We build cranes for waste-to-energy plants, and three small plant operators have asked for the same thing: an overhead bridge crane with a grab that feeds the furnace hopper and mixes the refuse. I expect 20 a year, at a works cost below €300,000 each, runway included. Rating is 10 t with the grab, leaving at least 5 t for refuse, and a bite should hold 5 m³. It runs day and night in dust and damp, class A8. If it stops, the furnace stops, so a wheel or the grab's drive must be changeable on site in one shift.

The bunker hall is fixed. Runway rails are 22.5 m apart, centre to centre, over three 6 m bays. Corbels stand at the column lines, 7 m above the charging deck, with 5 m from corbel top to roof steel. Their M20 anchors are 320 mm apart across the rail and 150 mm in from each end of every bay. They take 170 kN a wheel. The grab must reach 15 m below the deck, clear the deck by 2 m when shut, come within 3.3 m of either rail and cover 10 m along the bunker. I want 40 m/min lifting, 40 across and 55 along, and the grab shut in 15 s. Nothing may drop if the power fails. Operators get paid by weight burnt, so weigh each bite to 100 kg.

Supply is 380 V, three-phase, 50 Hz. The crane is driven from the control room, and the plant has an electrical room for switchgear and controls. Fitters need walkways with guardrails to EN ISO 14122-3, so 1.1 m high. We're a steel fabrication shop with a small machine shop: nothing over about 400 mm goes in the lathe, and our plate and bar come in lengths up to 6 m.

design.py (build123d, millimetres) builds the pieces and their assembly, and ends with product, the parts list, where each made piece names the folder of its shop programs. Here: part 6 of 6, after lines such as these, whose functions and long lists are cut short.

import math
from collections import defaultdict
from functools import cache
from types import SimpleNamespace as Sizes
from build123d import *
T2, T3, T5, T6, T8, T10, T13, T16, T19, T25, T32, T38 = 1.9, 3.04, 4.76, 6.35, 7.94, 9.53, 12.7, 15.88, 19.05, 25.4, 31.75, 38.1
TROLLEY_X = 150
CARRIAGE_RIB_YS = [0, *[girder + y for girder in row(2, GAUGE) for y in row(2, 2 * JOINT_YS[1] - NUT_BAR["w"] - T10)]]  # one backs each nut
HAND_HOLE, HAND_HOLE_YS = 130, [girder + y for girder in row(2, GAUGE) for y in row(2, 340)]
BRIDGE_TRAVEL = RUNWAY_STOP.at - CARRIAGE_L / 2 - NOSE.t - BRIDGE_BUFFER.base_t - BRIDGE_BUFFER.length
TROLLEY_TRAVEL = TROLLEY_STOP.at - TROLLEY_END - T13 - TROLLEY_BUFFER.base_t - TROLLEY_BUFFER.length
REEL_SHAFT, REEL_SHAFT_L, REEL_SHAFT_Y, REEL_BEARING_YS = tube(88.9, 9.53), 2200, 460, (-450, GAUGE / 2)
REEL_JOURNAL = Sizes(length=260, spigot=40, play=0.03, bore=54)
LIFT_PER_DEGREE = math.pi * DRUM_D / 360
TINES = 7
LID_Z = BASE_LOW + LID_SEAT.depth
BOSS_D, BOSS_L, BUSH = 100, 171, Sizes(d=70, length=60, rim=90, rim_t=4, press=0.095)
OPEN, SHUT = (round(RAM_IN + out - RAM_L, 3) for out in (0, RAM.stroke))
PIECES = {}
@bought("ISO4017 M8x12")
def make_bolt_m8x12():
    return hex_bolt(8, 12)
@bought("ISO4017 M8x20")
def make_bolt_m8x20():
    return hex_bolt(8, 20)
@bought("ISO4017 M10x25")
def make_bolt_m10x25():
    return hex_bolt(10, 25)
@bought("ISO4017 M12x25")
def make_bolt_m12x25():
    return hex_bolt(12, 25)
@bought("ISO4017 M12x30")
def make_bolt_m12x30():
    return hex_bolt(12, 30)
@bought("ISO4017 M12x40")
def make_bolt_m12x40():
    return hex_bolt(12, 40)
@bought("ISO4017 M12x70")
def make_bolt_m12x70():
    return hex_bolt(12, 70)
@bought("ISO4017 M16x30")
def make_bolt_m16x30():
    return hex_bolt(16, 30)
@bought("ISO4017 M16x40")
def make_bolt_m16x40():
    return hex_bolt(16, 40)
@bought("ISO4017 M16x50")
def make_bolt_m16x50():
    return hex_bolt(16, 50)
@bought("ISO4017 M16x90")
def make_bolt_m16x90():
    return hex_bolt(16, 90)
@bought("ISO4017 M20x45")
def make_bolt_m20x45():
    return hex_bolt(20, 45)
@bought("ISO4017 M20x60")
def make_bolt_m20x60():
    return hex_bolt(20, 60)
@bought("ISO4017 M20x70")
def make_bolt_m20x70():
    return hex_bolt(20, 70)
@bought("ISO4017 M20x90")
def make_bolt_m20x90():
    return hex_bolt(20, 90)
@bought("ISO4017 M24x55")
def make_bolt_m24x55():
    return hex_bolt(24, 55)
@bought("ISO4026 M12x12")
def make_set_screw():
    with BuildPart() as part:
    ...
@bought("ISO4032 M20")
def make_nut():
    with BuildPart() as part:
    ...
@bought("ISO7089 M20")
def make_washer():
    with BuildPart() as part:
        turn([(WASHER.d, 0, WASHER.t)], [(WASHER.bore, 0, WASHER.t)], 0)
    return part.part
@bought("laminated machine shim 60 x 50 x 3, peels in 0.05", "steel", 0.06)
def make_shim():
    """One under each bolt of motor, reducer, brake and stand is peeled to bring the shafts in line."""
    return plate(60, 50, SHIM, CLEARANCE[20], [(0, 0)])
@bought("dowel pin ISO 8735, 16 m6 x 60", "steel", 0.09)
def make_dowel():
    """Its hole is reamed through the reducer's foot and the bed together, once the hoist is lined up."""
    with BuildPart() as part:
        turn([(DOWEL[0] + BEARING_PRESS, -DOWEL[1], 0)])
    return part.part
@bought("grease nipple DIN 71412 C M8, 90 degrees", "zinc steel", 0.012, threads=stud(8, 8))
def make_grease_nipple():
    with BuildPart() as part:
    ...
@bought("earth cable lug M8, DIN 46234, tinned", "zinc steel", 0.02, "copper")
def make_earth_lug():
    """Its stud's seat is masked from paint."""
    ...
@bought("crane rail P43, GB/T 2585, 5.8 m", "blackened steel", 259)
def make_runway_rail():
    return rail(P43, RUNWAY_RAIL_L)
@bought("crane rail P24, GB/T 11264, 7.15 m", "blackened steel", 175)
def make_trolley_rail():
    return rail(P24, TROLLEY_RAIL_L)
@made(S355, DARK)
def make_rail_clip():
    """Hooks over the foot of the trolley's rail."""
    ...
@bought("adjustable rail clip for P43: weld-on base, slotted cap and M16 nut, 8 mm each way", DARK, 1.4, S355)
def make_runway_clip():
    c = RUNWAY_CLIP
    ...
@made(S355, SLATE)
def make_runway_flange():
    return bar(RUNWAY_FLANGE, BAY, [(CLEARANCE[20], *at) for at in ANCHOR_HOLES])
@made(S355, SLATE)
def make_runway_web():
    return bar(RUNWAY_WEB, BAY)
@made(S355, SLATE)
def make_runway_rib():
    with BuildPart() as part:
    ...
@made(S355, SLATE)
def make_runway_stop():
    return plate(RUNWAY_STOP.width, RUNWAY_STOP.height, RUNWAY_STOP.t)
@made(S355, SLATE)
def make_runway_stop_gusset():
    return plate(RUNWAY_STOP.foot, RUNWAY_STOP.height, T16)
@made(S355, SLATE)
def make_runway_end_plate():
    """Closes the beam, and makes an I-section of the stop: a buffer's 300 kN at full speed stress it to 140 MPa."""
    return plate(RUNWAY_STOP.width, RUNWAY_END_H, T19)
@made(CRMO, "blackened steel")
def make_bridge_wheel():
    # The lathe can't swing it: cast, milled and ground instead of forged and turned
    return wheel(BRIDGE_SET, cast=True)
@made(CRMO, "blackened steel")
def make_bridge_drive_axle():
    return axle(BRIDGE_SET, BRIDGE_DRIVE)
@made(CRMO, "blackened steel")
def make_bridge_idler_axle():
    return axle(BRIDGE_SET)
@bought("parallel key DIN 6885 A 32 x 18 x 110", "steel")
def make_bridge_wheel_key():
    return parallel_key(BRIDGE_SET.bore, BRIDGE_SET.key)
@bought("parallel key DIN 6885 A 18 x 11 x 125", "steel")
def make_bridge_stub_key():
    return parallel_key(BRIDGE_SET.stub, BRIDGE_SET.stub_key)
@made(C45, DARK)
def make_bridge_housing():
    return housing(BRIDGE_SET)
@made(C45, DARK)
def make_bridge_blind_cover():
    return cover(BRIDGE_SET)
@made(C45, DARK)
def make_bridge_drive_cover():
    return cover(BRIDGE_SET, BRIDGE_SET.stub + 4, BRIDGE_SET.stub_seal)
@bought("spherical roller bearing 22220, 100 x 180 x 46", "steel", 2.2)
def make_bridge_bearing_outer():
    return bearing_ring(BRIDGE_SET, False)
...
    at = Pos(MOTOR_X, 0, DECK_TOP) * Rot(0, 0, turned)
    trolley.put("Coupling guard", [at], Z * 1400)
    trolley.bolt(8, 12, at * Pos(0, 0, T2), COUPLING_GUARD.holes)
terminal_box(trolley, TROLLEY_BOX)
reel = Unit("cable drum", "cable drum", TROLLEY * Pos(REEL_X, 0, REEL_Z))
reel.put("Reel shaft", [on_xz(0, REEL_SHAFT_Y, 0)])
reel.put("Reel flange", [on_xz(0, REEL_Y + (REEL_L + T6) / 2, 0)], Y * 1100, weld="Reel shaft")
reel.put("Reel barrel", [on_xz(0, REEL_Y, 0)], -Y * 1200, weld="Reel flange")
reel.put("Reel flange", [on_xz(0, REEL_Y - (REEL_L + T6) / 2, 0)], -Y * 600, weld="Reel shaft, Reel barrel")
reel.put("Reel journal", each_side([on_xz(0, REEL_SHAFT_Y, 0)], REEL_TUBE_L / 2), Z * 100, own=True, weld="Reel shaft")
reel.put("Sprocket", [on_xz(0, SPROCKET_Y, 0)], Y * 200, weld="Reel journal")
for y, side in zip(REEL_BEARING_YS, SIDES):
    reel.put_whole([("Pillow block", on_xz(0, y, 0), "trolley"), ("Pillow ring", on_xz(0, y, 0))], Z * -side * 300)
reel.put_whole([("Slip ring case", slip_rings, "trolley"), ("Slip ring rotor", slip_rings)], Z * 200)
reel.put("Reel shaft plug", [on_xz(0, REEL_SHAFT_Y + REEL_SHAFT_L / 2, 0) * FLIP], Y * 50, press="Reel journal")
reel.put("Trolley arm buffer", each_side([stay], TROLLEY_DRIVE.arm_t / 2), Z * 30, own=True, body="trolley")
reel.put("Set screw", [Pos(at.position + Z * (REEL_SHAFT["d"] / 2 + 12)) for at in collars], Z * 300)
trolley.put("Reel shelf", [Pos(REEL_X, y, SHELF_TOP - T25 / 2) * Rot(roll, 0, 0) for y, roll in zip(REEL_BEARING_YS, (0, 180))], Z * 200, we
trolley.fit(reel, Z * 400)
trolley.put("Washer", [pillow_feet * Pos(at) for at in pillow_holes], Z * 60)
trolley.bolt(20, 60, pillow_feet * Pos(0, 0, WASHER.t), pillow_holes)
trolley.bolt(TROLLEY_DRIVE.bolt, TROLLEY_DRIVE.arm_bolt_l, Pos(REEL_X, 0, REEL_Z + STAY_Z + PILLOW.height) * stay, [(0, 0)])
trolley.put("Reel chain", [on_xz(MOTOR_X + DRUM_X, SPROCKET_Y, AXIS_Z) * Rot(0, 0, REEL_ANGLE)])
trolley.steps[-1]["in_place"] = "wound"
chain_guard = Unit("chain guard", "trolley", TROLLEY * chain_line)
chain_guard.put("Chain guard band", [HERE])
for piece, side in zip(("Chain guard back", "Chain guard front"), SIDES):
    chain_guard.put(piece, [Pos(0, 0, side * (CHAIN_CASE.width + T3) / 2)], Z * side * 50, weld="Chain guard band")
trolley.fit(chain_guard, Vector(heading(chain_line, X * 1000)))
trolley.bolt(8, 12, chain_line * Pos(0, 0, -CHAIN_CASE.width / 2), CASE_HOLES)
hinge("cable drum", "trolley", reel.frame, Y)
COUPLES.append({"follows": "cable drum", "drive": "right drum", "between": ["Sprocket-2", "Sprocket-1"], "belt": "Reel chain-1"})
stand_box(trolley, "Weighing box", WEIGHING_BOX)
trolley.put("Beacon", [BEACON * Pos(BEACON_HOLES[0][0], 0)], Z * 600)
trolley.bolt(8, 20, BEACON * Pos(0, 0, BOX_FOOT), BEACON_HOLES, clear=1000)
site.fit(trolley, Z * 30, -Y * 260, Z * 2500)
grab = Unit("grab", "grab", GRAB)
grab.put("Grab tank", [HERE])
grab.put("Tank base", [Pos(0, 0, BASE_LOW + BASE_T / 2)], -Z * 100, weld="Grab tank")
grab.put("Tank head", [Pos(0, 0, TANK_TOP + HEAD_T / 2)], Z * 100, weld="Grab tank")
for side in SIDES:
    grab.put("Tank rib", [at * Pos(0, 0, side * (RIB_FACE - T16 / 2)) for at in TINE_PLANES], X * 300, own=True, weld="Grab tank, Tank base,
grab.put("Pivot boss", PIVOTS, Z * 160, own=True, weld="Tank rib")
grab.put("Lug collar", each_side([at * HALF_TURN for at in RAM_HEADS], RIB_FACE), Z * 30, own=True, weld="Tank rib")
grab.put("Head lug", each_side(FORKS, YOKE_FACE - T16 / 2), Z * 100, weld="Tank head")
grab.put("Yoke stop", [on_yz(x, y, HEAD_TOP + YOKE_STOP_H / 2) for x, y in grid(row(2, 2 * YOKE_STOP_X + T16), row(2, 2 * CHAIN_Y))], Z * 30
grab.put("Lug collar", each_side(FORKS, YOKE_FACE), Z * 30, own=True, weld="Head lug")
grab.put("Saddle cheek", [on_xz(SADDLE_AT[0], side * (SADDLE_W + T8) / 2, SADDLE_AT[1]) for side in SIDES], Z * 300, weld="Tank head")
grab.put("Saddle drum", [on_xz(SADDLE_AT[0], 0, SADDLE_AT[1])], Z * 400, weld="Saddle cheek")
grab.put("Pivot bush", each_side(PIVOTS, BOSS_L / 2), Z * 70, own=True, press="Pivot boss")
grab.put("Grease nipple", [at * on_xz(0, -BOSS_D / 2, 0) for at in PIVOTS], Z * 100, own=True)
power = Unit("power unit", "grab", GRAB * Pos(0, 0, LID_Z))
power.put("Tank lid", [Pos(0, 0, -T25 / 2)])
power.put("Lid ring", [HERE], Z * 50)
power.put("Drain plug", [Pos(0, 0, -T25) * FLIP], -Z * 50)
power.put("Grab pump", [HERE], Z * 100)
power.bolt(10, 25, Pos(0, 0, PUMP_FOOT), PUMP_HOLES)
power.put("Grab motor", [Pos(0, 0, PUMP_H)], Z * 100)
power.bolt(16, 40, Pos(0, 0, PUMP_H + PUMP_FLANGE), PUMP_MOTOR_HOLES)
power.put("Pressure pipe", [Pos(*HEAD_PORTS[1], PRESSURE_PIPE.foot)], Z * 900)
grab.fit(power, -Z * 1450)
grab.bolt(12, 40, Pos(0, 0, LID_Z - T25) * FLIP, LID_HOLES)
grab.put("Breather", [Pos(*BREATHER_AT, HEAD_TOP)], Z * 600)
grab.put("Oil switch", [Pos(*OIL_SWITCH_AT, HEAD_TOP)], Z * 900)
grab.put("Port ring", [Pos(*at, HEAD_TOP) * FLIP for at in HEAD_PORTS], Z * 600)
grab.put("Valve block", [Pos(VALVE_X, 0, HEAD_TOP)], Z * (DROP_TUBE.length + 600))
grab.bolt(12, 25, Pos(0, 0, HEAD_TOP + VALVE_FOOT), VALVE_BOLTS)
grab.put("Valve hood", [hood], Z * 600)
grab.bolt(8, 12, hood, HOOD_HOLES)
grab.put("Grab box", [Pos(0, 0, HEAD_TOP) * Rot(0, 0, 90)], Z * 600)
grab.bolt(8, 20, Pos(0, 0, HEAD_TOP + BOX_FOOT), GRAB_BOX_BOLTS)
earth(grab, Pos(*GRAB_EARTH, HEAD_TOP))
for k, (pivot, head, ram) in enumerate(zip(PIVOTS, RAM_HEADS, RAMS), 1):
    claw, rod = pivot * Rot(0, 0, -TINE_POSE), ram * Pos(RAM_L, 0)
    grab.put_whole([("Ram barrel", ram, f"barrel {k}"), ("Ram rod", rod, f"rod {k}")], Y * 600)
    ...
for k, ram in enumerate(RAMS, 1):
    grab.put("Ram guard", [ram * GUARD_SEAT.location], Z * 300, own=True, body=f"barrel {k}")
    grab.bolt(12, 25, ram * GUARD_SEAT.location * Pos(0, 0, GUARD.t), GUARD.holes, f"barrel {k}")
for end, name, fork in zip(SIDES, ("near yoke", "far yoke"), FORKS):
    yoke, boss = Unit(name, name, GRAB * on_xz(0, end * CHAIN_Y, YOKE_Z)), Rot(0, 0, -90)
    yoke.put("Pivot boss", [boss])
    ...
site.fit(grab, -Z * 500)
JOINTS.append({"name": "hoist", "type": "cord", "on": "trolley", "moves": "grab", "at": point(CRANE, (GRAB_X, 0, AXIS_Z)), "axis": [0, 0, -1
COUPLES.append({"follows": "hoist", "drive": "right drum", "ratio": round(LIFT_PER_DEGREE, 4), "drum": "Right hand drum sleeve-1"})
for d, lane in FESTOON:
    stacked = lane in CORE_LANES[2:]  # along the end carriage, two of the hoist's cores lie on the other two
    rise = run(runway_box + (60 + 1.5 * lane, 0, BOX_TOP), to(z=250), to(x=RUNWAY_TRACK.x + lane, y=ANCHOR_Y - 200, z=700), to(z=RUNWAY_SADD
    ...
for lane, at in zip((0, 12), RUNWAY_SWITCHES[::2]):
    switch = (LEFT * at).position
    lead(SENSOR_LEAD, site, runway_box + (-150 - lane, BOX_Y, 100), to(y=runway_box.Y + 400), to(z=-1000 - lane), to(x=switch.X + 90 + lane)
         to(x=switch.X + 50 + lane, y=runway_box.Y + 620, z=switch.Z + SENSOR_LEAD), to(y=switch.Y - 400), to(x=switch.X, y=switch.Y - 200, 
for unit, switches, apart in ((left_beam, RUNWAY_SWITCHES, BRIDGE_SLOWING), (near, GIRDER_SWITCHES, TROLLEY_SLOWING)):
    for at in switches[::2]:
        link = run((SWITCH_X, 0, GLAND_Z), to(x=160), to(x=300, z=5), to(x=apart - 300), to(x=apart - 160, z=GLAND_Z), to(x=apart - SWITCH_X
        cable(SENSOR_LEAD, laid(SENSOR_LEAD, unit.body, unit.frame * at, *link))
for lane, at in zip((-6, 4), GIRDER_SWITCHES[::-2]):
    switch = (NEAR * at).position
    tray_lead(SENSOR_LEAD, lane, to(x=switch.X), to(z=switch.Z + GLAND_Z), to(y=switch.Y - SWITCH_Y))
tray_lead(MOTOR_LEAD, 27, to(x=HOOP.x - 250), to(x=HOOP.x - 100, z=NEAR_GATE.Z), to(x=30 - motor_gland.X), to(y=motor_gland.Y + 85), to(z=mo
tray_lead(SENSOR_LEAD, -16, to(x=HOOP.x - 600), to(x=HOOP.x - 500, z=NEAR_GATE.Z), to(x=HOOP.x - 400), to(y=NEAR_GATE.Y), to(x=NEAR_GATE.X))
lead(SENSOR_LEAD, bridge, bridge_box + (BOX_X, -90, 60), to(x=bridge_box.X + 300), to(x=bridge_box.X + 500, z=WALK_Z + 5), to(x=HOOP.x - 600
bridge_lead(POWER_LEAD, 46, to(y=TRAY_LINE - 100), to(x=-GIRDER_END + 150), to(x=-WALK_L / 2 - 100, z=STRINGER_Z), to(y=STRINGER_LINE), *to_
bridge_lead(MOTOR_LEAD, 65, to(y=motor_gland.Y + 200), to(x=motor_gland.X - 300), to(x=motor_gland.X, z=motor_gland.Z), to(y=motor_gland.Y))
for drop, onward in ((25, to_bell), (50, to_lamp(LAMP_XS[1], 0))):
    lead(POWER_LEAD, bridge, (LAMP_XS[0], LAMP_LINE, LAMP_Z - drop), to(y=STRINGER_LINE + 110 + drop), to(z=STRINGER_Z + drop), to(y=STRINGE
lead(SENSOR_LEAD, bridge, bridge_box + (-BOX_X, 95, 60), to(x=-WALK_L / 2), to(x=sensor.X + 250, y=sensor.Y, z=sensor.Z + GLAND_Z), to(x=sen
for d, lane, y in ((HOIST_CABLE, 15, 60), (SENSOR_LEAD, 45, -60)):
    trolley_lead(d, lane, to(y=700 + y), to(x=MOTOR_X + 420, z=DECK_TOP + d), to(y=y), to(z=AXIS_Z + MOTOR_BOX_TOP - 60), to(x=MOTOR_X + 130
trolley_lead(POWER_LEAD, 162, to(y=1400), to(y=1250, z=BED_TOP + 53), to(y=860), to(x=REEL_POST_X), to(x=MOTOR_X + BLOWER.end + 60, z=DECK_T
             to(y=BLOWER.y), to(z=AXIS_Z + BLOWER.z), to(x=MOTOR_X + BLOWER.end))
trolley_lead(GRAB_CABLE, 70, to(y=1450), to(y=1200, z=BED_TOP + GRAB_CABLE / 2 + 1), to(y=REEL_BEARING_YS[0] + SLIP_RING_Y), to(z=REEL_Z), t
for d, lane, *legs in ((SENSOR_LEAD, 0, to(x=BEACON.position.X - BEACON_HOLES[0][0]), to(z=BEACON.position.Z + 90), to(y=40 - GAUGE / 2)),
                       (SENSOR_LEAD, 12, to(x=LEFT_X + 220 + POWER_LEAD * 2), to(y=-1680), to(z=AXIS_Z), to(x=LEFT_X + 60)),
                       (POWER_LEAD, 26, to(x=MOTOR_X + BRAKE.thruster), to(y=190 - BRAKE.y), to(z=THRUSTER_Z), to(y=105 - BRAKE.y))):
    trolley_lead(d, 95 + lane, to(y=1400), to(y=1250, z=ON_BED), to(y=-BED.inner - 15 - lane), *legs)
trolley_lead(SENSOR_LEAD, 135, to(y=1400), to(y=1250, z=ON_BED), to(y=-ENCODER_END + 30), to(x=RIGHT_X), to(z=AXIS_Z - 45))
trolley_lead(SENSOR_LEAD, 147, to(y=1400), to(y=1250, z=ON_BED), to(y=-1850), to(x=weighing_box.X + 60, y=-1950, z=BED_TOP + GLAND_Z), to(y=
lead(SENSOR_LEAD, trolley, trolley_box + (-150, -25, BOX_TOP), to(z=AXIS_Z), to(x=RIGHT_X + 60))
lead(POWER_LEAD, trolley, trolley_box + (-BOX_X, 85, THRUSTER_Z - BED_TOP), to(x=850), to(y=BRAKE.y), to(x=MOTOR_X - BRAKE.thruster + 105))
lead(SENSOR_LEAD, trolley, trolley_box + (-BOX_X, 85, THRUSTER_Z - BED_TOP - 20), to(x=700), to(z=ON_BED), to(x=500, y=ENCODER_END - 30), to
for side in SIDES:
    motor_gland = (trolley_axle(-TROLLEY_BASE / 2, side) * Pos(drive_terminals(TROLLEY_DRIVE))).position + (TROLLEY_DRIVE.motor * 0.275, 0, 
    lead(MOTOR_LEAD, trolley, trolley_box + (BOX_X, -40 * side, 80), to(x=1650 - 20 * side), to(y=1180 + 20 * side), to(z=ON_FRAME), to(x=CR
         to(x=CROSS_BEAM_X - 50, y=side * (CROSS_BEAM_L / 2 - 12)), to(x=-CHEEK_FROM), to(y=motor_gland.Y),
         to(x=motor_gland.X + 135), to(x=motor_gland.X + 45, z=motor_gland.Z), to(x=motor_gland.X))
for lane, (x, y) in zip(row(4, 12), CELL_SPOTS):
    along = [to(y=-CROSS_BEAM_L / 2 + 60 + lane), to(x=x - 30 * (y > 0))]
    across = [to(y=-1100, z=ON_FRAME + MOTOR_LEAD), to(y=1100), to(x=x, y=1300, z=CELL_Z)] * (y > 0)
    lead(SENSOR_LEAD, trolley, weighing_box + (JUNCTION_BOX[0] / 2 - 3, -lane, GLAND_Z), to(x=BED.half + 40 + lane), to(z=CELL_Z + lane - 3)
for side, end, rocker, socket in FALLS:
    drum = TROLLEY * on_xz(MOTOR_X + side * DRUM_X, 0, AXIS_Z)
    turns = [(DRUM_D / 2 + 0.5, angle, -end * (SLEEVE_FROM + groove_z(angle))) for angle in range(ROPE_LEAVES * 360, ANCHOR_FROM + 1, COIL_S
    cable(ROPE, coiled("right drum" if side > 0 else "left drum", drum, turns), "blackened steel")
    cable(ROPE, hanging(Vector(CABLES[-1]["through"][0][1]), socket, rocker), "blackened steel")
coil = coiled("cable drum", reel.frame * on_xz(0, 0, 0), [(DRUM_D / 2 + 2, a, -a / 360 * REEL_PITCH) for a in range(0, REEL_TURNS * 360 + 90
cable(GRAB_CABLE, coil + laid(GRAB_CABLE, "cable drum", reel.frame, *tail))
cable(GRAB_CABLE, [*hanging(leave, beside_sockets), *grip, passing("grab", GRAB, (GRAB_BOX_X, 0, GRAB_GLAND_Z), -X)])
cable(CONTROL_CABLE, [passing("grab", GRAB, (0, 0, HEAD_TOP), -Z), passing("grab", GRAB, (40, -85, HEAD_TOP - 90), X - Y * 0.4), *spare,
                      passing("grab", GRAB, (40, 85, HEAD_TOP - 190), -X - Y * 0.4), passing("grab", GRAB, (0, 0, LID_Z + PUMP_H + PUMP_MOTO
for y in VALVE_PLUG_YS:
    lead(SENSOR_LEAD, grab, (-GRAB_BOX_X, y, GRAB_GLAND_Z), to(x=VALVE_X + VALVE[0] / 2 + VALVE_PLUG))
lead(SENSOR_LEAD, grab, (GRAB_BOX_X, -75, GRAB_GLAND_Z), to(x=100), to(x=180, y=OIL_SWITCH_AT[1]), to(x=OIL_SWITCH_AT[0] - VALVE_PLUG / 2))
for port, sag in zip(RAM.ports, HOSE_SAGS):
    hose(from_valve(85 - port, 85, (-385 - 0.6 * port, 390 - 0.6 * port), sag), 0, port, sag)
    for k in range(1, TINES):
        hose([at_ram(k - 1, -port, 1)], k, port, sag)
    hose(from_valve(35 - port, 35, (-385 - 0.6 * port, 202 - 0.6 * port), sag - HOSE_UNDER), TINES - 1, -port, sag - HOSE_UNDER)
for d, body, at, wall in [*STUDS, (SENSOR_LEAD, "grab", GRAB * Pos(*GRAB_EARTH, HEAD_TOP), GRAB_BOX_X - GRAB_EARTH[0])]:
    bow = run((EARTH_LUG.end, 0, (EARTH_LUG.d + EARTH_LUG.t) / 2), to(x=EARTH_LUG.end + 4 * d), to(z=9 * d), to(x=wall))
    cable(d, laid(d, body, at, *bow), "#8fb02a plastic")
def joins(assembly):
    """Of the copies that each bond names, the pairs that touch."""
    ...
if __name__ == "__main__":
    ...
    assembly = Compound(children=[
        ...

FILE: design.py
        *[at * make_oil_switch() for at in PLACES["Oil switch"]],  # Oil switch
        *[at * make_grab_pump() for at in PLACES["Grab pump"]],  # Grab pump
        *[at * make_pressure_pipe() for at in PLACES["Pressure pipe"]],  # Pressure pipe
        *[at * make_grab_motor() for at in PLACES["Grab motor"]],  # Grab motor
        *[at * make_valve_block() for at in PLACES["Valve block"]],  # Valve block
        *[at * make_valve_hood() for at in PLACES["Valve hood"]],  # Valve hood
        *[at * make_tank_rib() for at in PLACES["Tank rib"]],  # Tank rib
        *[at * make_head_lug() for at in PLACES["Head lug"]],  # Head lug
        *[at * make_yoke_stop() for at in PLACES["Yoke stop"]],  # Yoke stop
        *[at * make_pivot_boss() for at in PLACES["Pivot boss"]],  # Pivot boss
        *[at * make_pivot_bush() for at in PLACES["Pivot bush"]],  # Pivot bush
        *[at * make_short_collar() for at in PLACES["Short collar"]],  # Short collar
        *[at * make_lug_collar() for at in PLACES["Lug collar"]],  # Lug collar
        *[at * make_long_collar() for at in PLACES["Long collar"]],  # Long collar
        *[at * make_tine_pin() for at in PLACES["Tine pin"]],  # Tine pin
        *[at * make_ram_pin() for at in PLACES["Ram pin"]],  # Ram pin
        *[at * make_yoke_pin() for at in PLACES["Yoke pin"]],  # Yoke pin
        *[at * make_keeper_plate() for at in PLACES["Keeper plate"]],  # Keeper plate
        *[at * make_tine_cheek() for at in PLACES["Tine cheek"]],  # Tine cheek
        *[at * make_tine_back() for at in PLACES["Tine back"]],  # Tine back
        *[at * make_tine_belly() for at in PLACES["Tine belly"]],  # Tine belly
        *[at * make_tine_shell() for at in PLACES["Tine shell"]],  # Tine shell
        *[at * make_tip_plate() for at in PLACES["Tip plate"]],  # Tip plate
        *[at * make_tine_spike() for at in PLACES["Tine spike"]],  # Tine spike
        *[at * make_ram_barrel() for at in PLACES["Ram barrel"]],  # Ram barrel
        *[at * make_ram_rod() for at in PLACES["Ram rod"]],  # Ram rod
        *[at * make_ram_guard() for at in PLACES["Ram guard"]],  # Ram guard
        *[at * make_yoke_plate() for at in PLACES["Yoke plate"]],  # Yoke plate
        *[at * make_yoke_tie() for at in PLACES["Yoke tie"]],  # Yoke tie
        *[at * make_suspension_chain() for at in PLACES["Suspension chain"]],  # Suspension chain
        *[at * make_wedge_socket() for at in PLACES["Wedge socket"]],  # Wedge socket
        *[at * make_rope_grips() for at in PLACES["Rope grips"]],  # Rope grips
        *[at * make_socket_pin() for at in PLACES["Socket pin"]],  # Socket pin
        *[at * make_spring_pin() for at in PLACES["Spring pin"]],  # Spring pin
        *[at * make_saddle_cheek() for at in PLACES["Saddle cheek"]],  # Saddle cheek
        *[at * make_saddle_drum() for at in PLACES["Saddle drum"]],  # Saddle drum
    ])

    product = {
        "name": "Overhead bridge crane with grab, 10 t",
        "yearly": 20,
        "pieces": PIECES,
        "bodies": BODIES,
        "joins": joins(assembly),
        "joints": JOINTS,
        "stops": [
            {"joint": "bridge", "at": -BRIDGE_TRAVEL, "between": ["Bridge buffer-1", "Runway stop-2"]},
            {"joint": "bridge", "at": BRIDGE_TRAVEL, "between": ["Bridge buffer-2", "Runway stop-1"]},
            {"joint": "trolley", "at": -TROLLEY_TRAVEL - TROLLEY_X, "between": ["Trolley buffer-4", "Trolley stop-1"]},
            {"joint": "trolley", "at": TROLLEY_TRAVEL - TROLLEY_X, "between": ["Trolley buffer-1", "Trolley stop-2"]},
            *STOPS,
        ],
        "couples": COUPLES,
        "loops": LOOPS,
        # Bridge and trolley have a motor on each side: "by" names one, and the ratings are the pair's
        # A ram's rating is its push at 180 bar (it pulls 62 kN at 130), and pilot check valves are its "brake"
        "drives": [
            {"joint": "bridge", "by": ["Bridge geared motor-1", "Bridge hollow shaft-1"], "rated": 9700, "peak": 19400, "speed": 1083, "brake": True},
            {"joint": "trolley", "by": ["Trolley geared motor-1", "Trolley hollow shaft-1"], "rated": 5100, "peak": 10200, "speed": 825, "brake": True},
            {"joint": "right drum", "by": ["Hoist stator-1", "Hoist rotor-1"], "rated": 25000, "peak": 50000, "speed": 191, "brake": True},
            *[{"joint": f"ram {k}", "by": [f"Ram barrel-{k}", f"Ram rod-{k}"], "rated": 141000, "peak": 141000, "speed": 41, "brake": True} for k in range(1, TINES + 1)],
        ],
        "tools": [{"on": "Tank lid-1", "at": point(GRAB, (0, 0, LID_Z - T25)), "payload_kg": 6000}],
        # The PLC, inverters and contactors stand in the electrical room; the cables start at the runway's terminal box.
        # Supply rails: 380 V 3~ 400 A with earth, from the main contactor; 220 V 6 A, from the lighting transformer; 24 V 10 A, from the PLC's supply.
        # Hoist motor, 175 A and 350 A at its peak: inverter 132 kW with braking resistor, over four 21 mm single cores in both festoons, the boxes' stud
        #   terminals and a 46 mm cable on the trolley (3 x 95 mm2 and earth throughout, 370 A at 40% duty). Its blower, 1.5 A: fan contactor, second multicore, 12 mm lead.
        #   Its thermistors: the encoder's lead.
        # Bridge motors, 2 x 12 A: inverter 15 kW; trolley motors, 2 x 5 A: inverter 7.5 kW. Both over the second 24 mm multicore and a 20 mm hybrid
        #   lead each, which also carries the motor's brake (brake contactor) and encoder (inverter input).
        # Brake thrusters: hoist brake contactor, second multicore, 12 mm leads. Lamps and bell: 220 V relays, second multicore, one 12 mm lead looped on.
        # Grab motor, 43 A: contactor, first 24 mm multicore (4 x 16 mm2), slip rings, 30 mm reeling cable, which also carries the valve (24 V outputs) and,
        #   on a bus, the tilt sensor, the oil switch and the two pressure switches that report the grab open or shut.
        # Motor and drum encoders, the left drum's height limiter (working limits), distance sensor, load cells (through the weighing box) and
        #   beacon: PLC inputs and outputs, over the 22 mm control cable and an 8 mm lead each.
        # Travel limit switches: the same cables, to latching safety relays that bypass the PLC. A slow-down switch forces creep (20%), and sets the brakes
        #   if the speed isn't falling 0.5 m on; a stop switch cuts that direction and sets them.
        # Earth runs in every power cable, and from each box by a lead of its own to a stud on runway, bridge, trolley and grab.
        # The stop buttons on the three terminal boxes, both gate switches and the right drum's height limiter (ultimate limits) lie in series, in the
        #   control cable; they drop the main contactor without the PLC, and all brakes set.
        "cables": CABLES,
        "order": site.steps,
        "show": [
            {"move": {"right drum": round(-700 / LIFT_PER_DEGREE), "ram 1": OPEN}, "seconds": 1},
            {"move": {"ram 1": SHUT}, "seconds": 1.2},
            {"move": {"right drum": round(-2900 / LIFT_PER_DEGREE)}, "seconds": 1.2},
            {"move": {"bridge": 4000, "trolley": 6000}, "seconds": 1.8},
            {"move": {"ram 1": 0}, "seconds": 1},
        ],
        "spec": {"grams": 44000000, "volts": 380, "watts": 127400},  # mass estimated: 35 t of crane and 9 t of runway
        "tolerances": {
            "Pivot boss": {"features": [{"at": [BUSH.d / 2, 0, BOSS_L / 3], "size": "H7"}]},
            "Pivot bush": {"features": [{"at": [(BUSH.d + BUSH.press) / 2, 0, -BUSH.length / 2], "size": "js6"}]},
            "Reel journal": {"features": [{"at": [(REEL_SHAFT["d"] - REEL_JOURNAL.play) / 2, 0, REEL_JOURNAL.length / 2], "size": "js7"}]},
        },
        "stands": False,
        "mounted": MOUNTED,  # bolted to the building's corbels and tied back to its columns every 6 m; the building's anchors are left undrawn
        "digs": grab.copies,  # it goes down into the bunker
    }
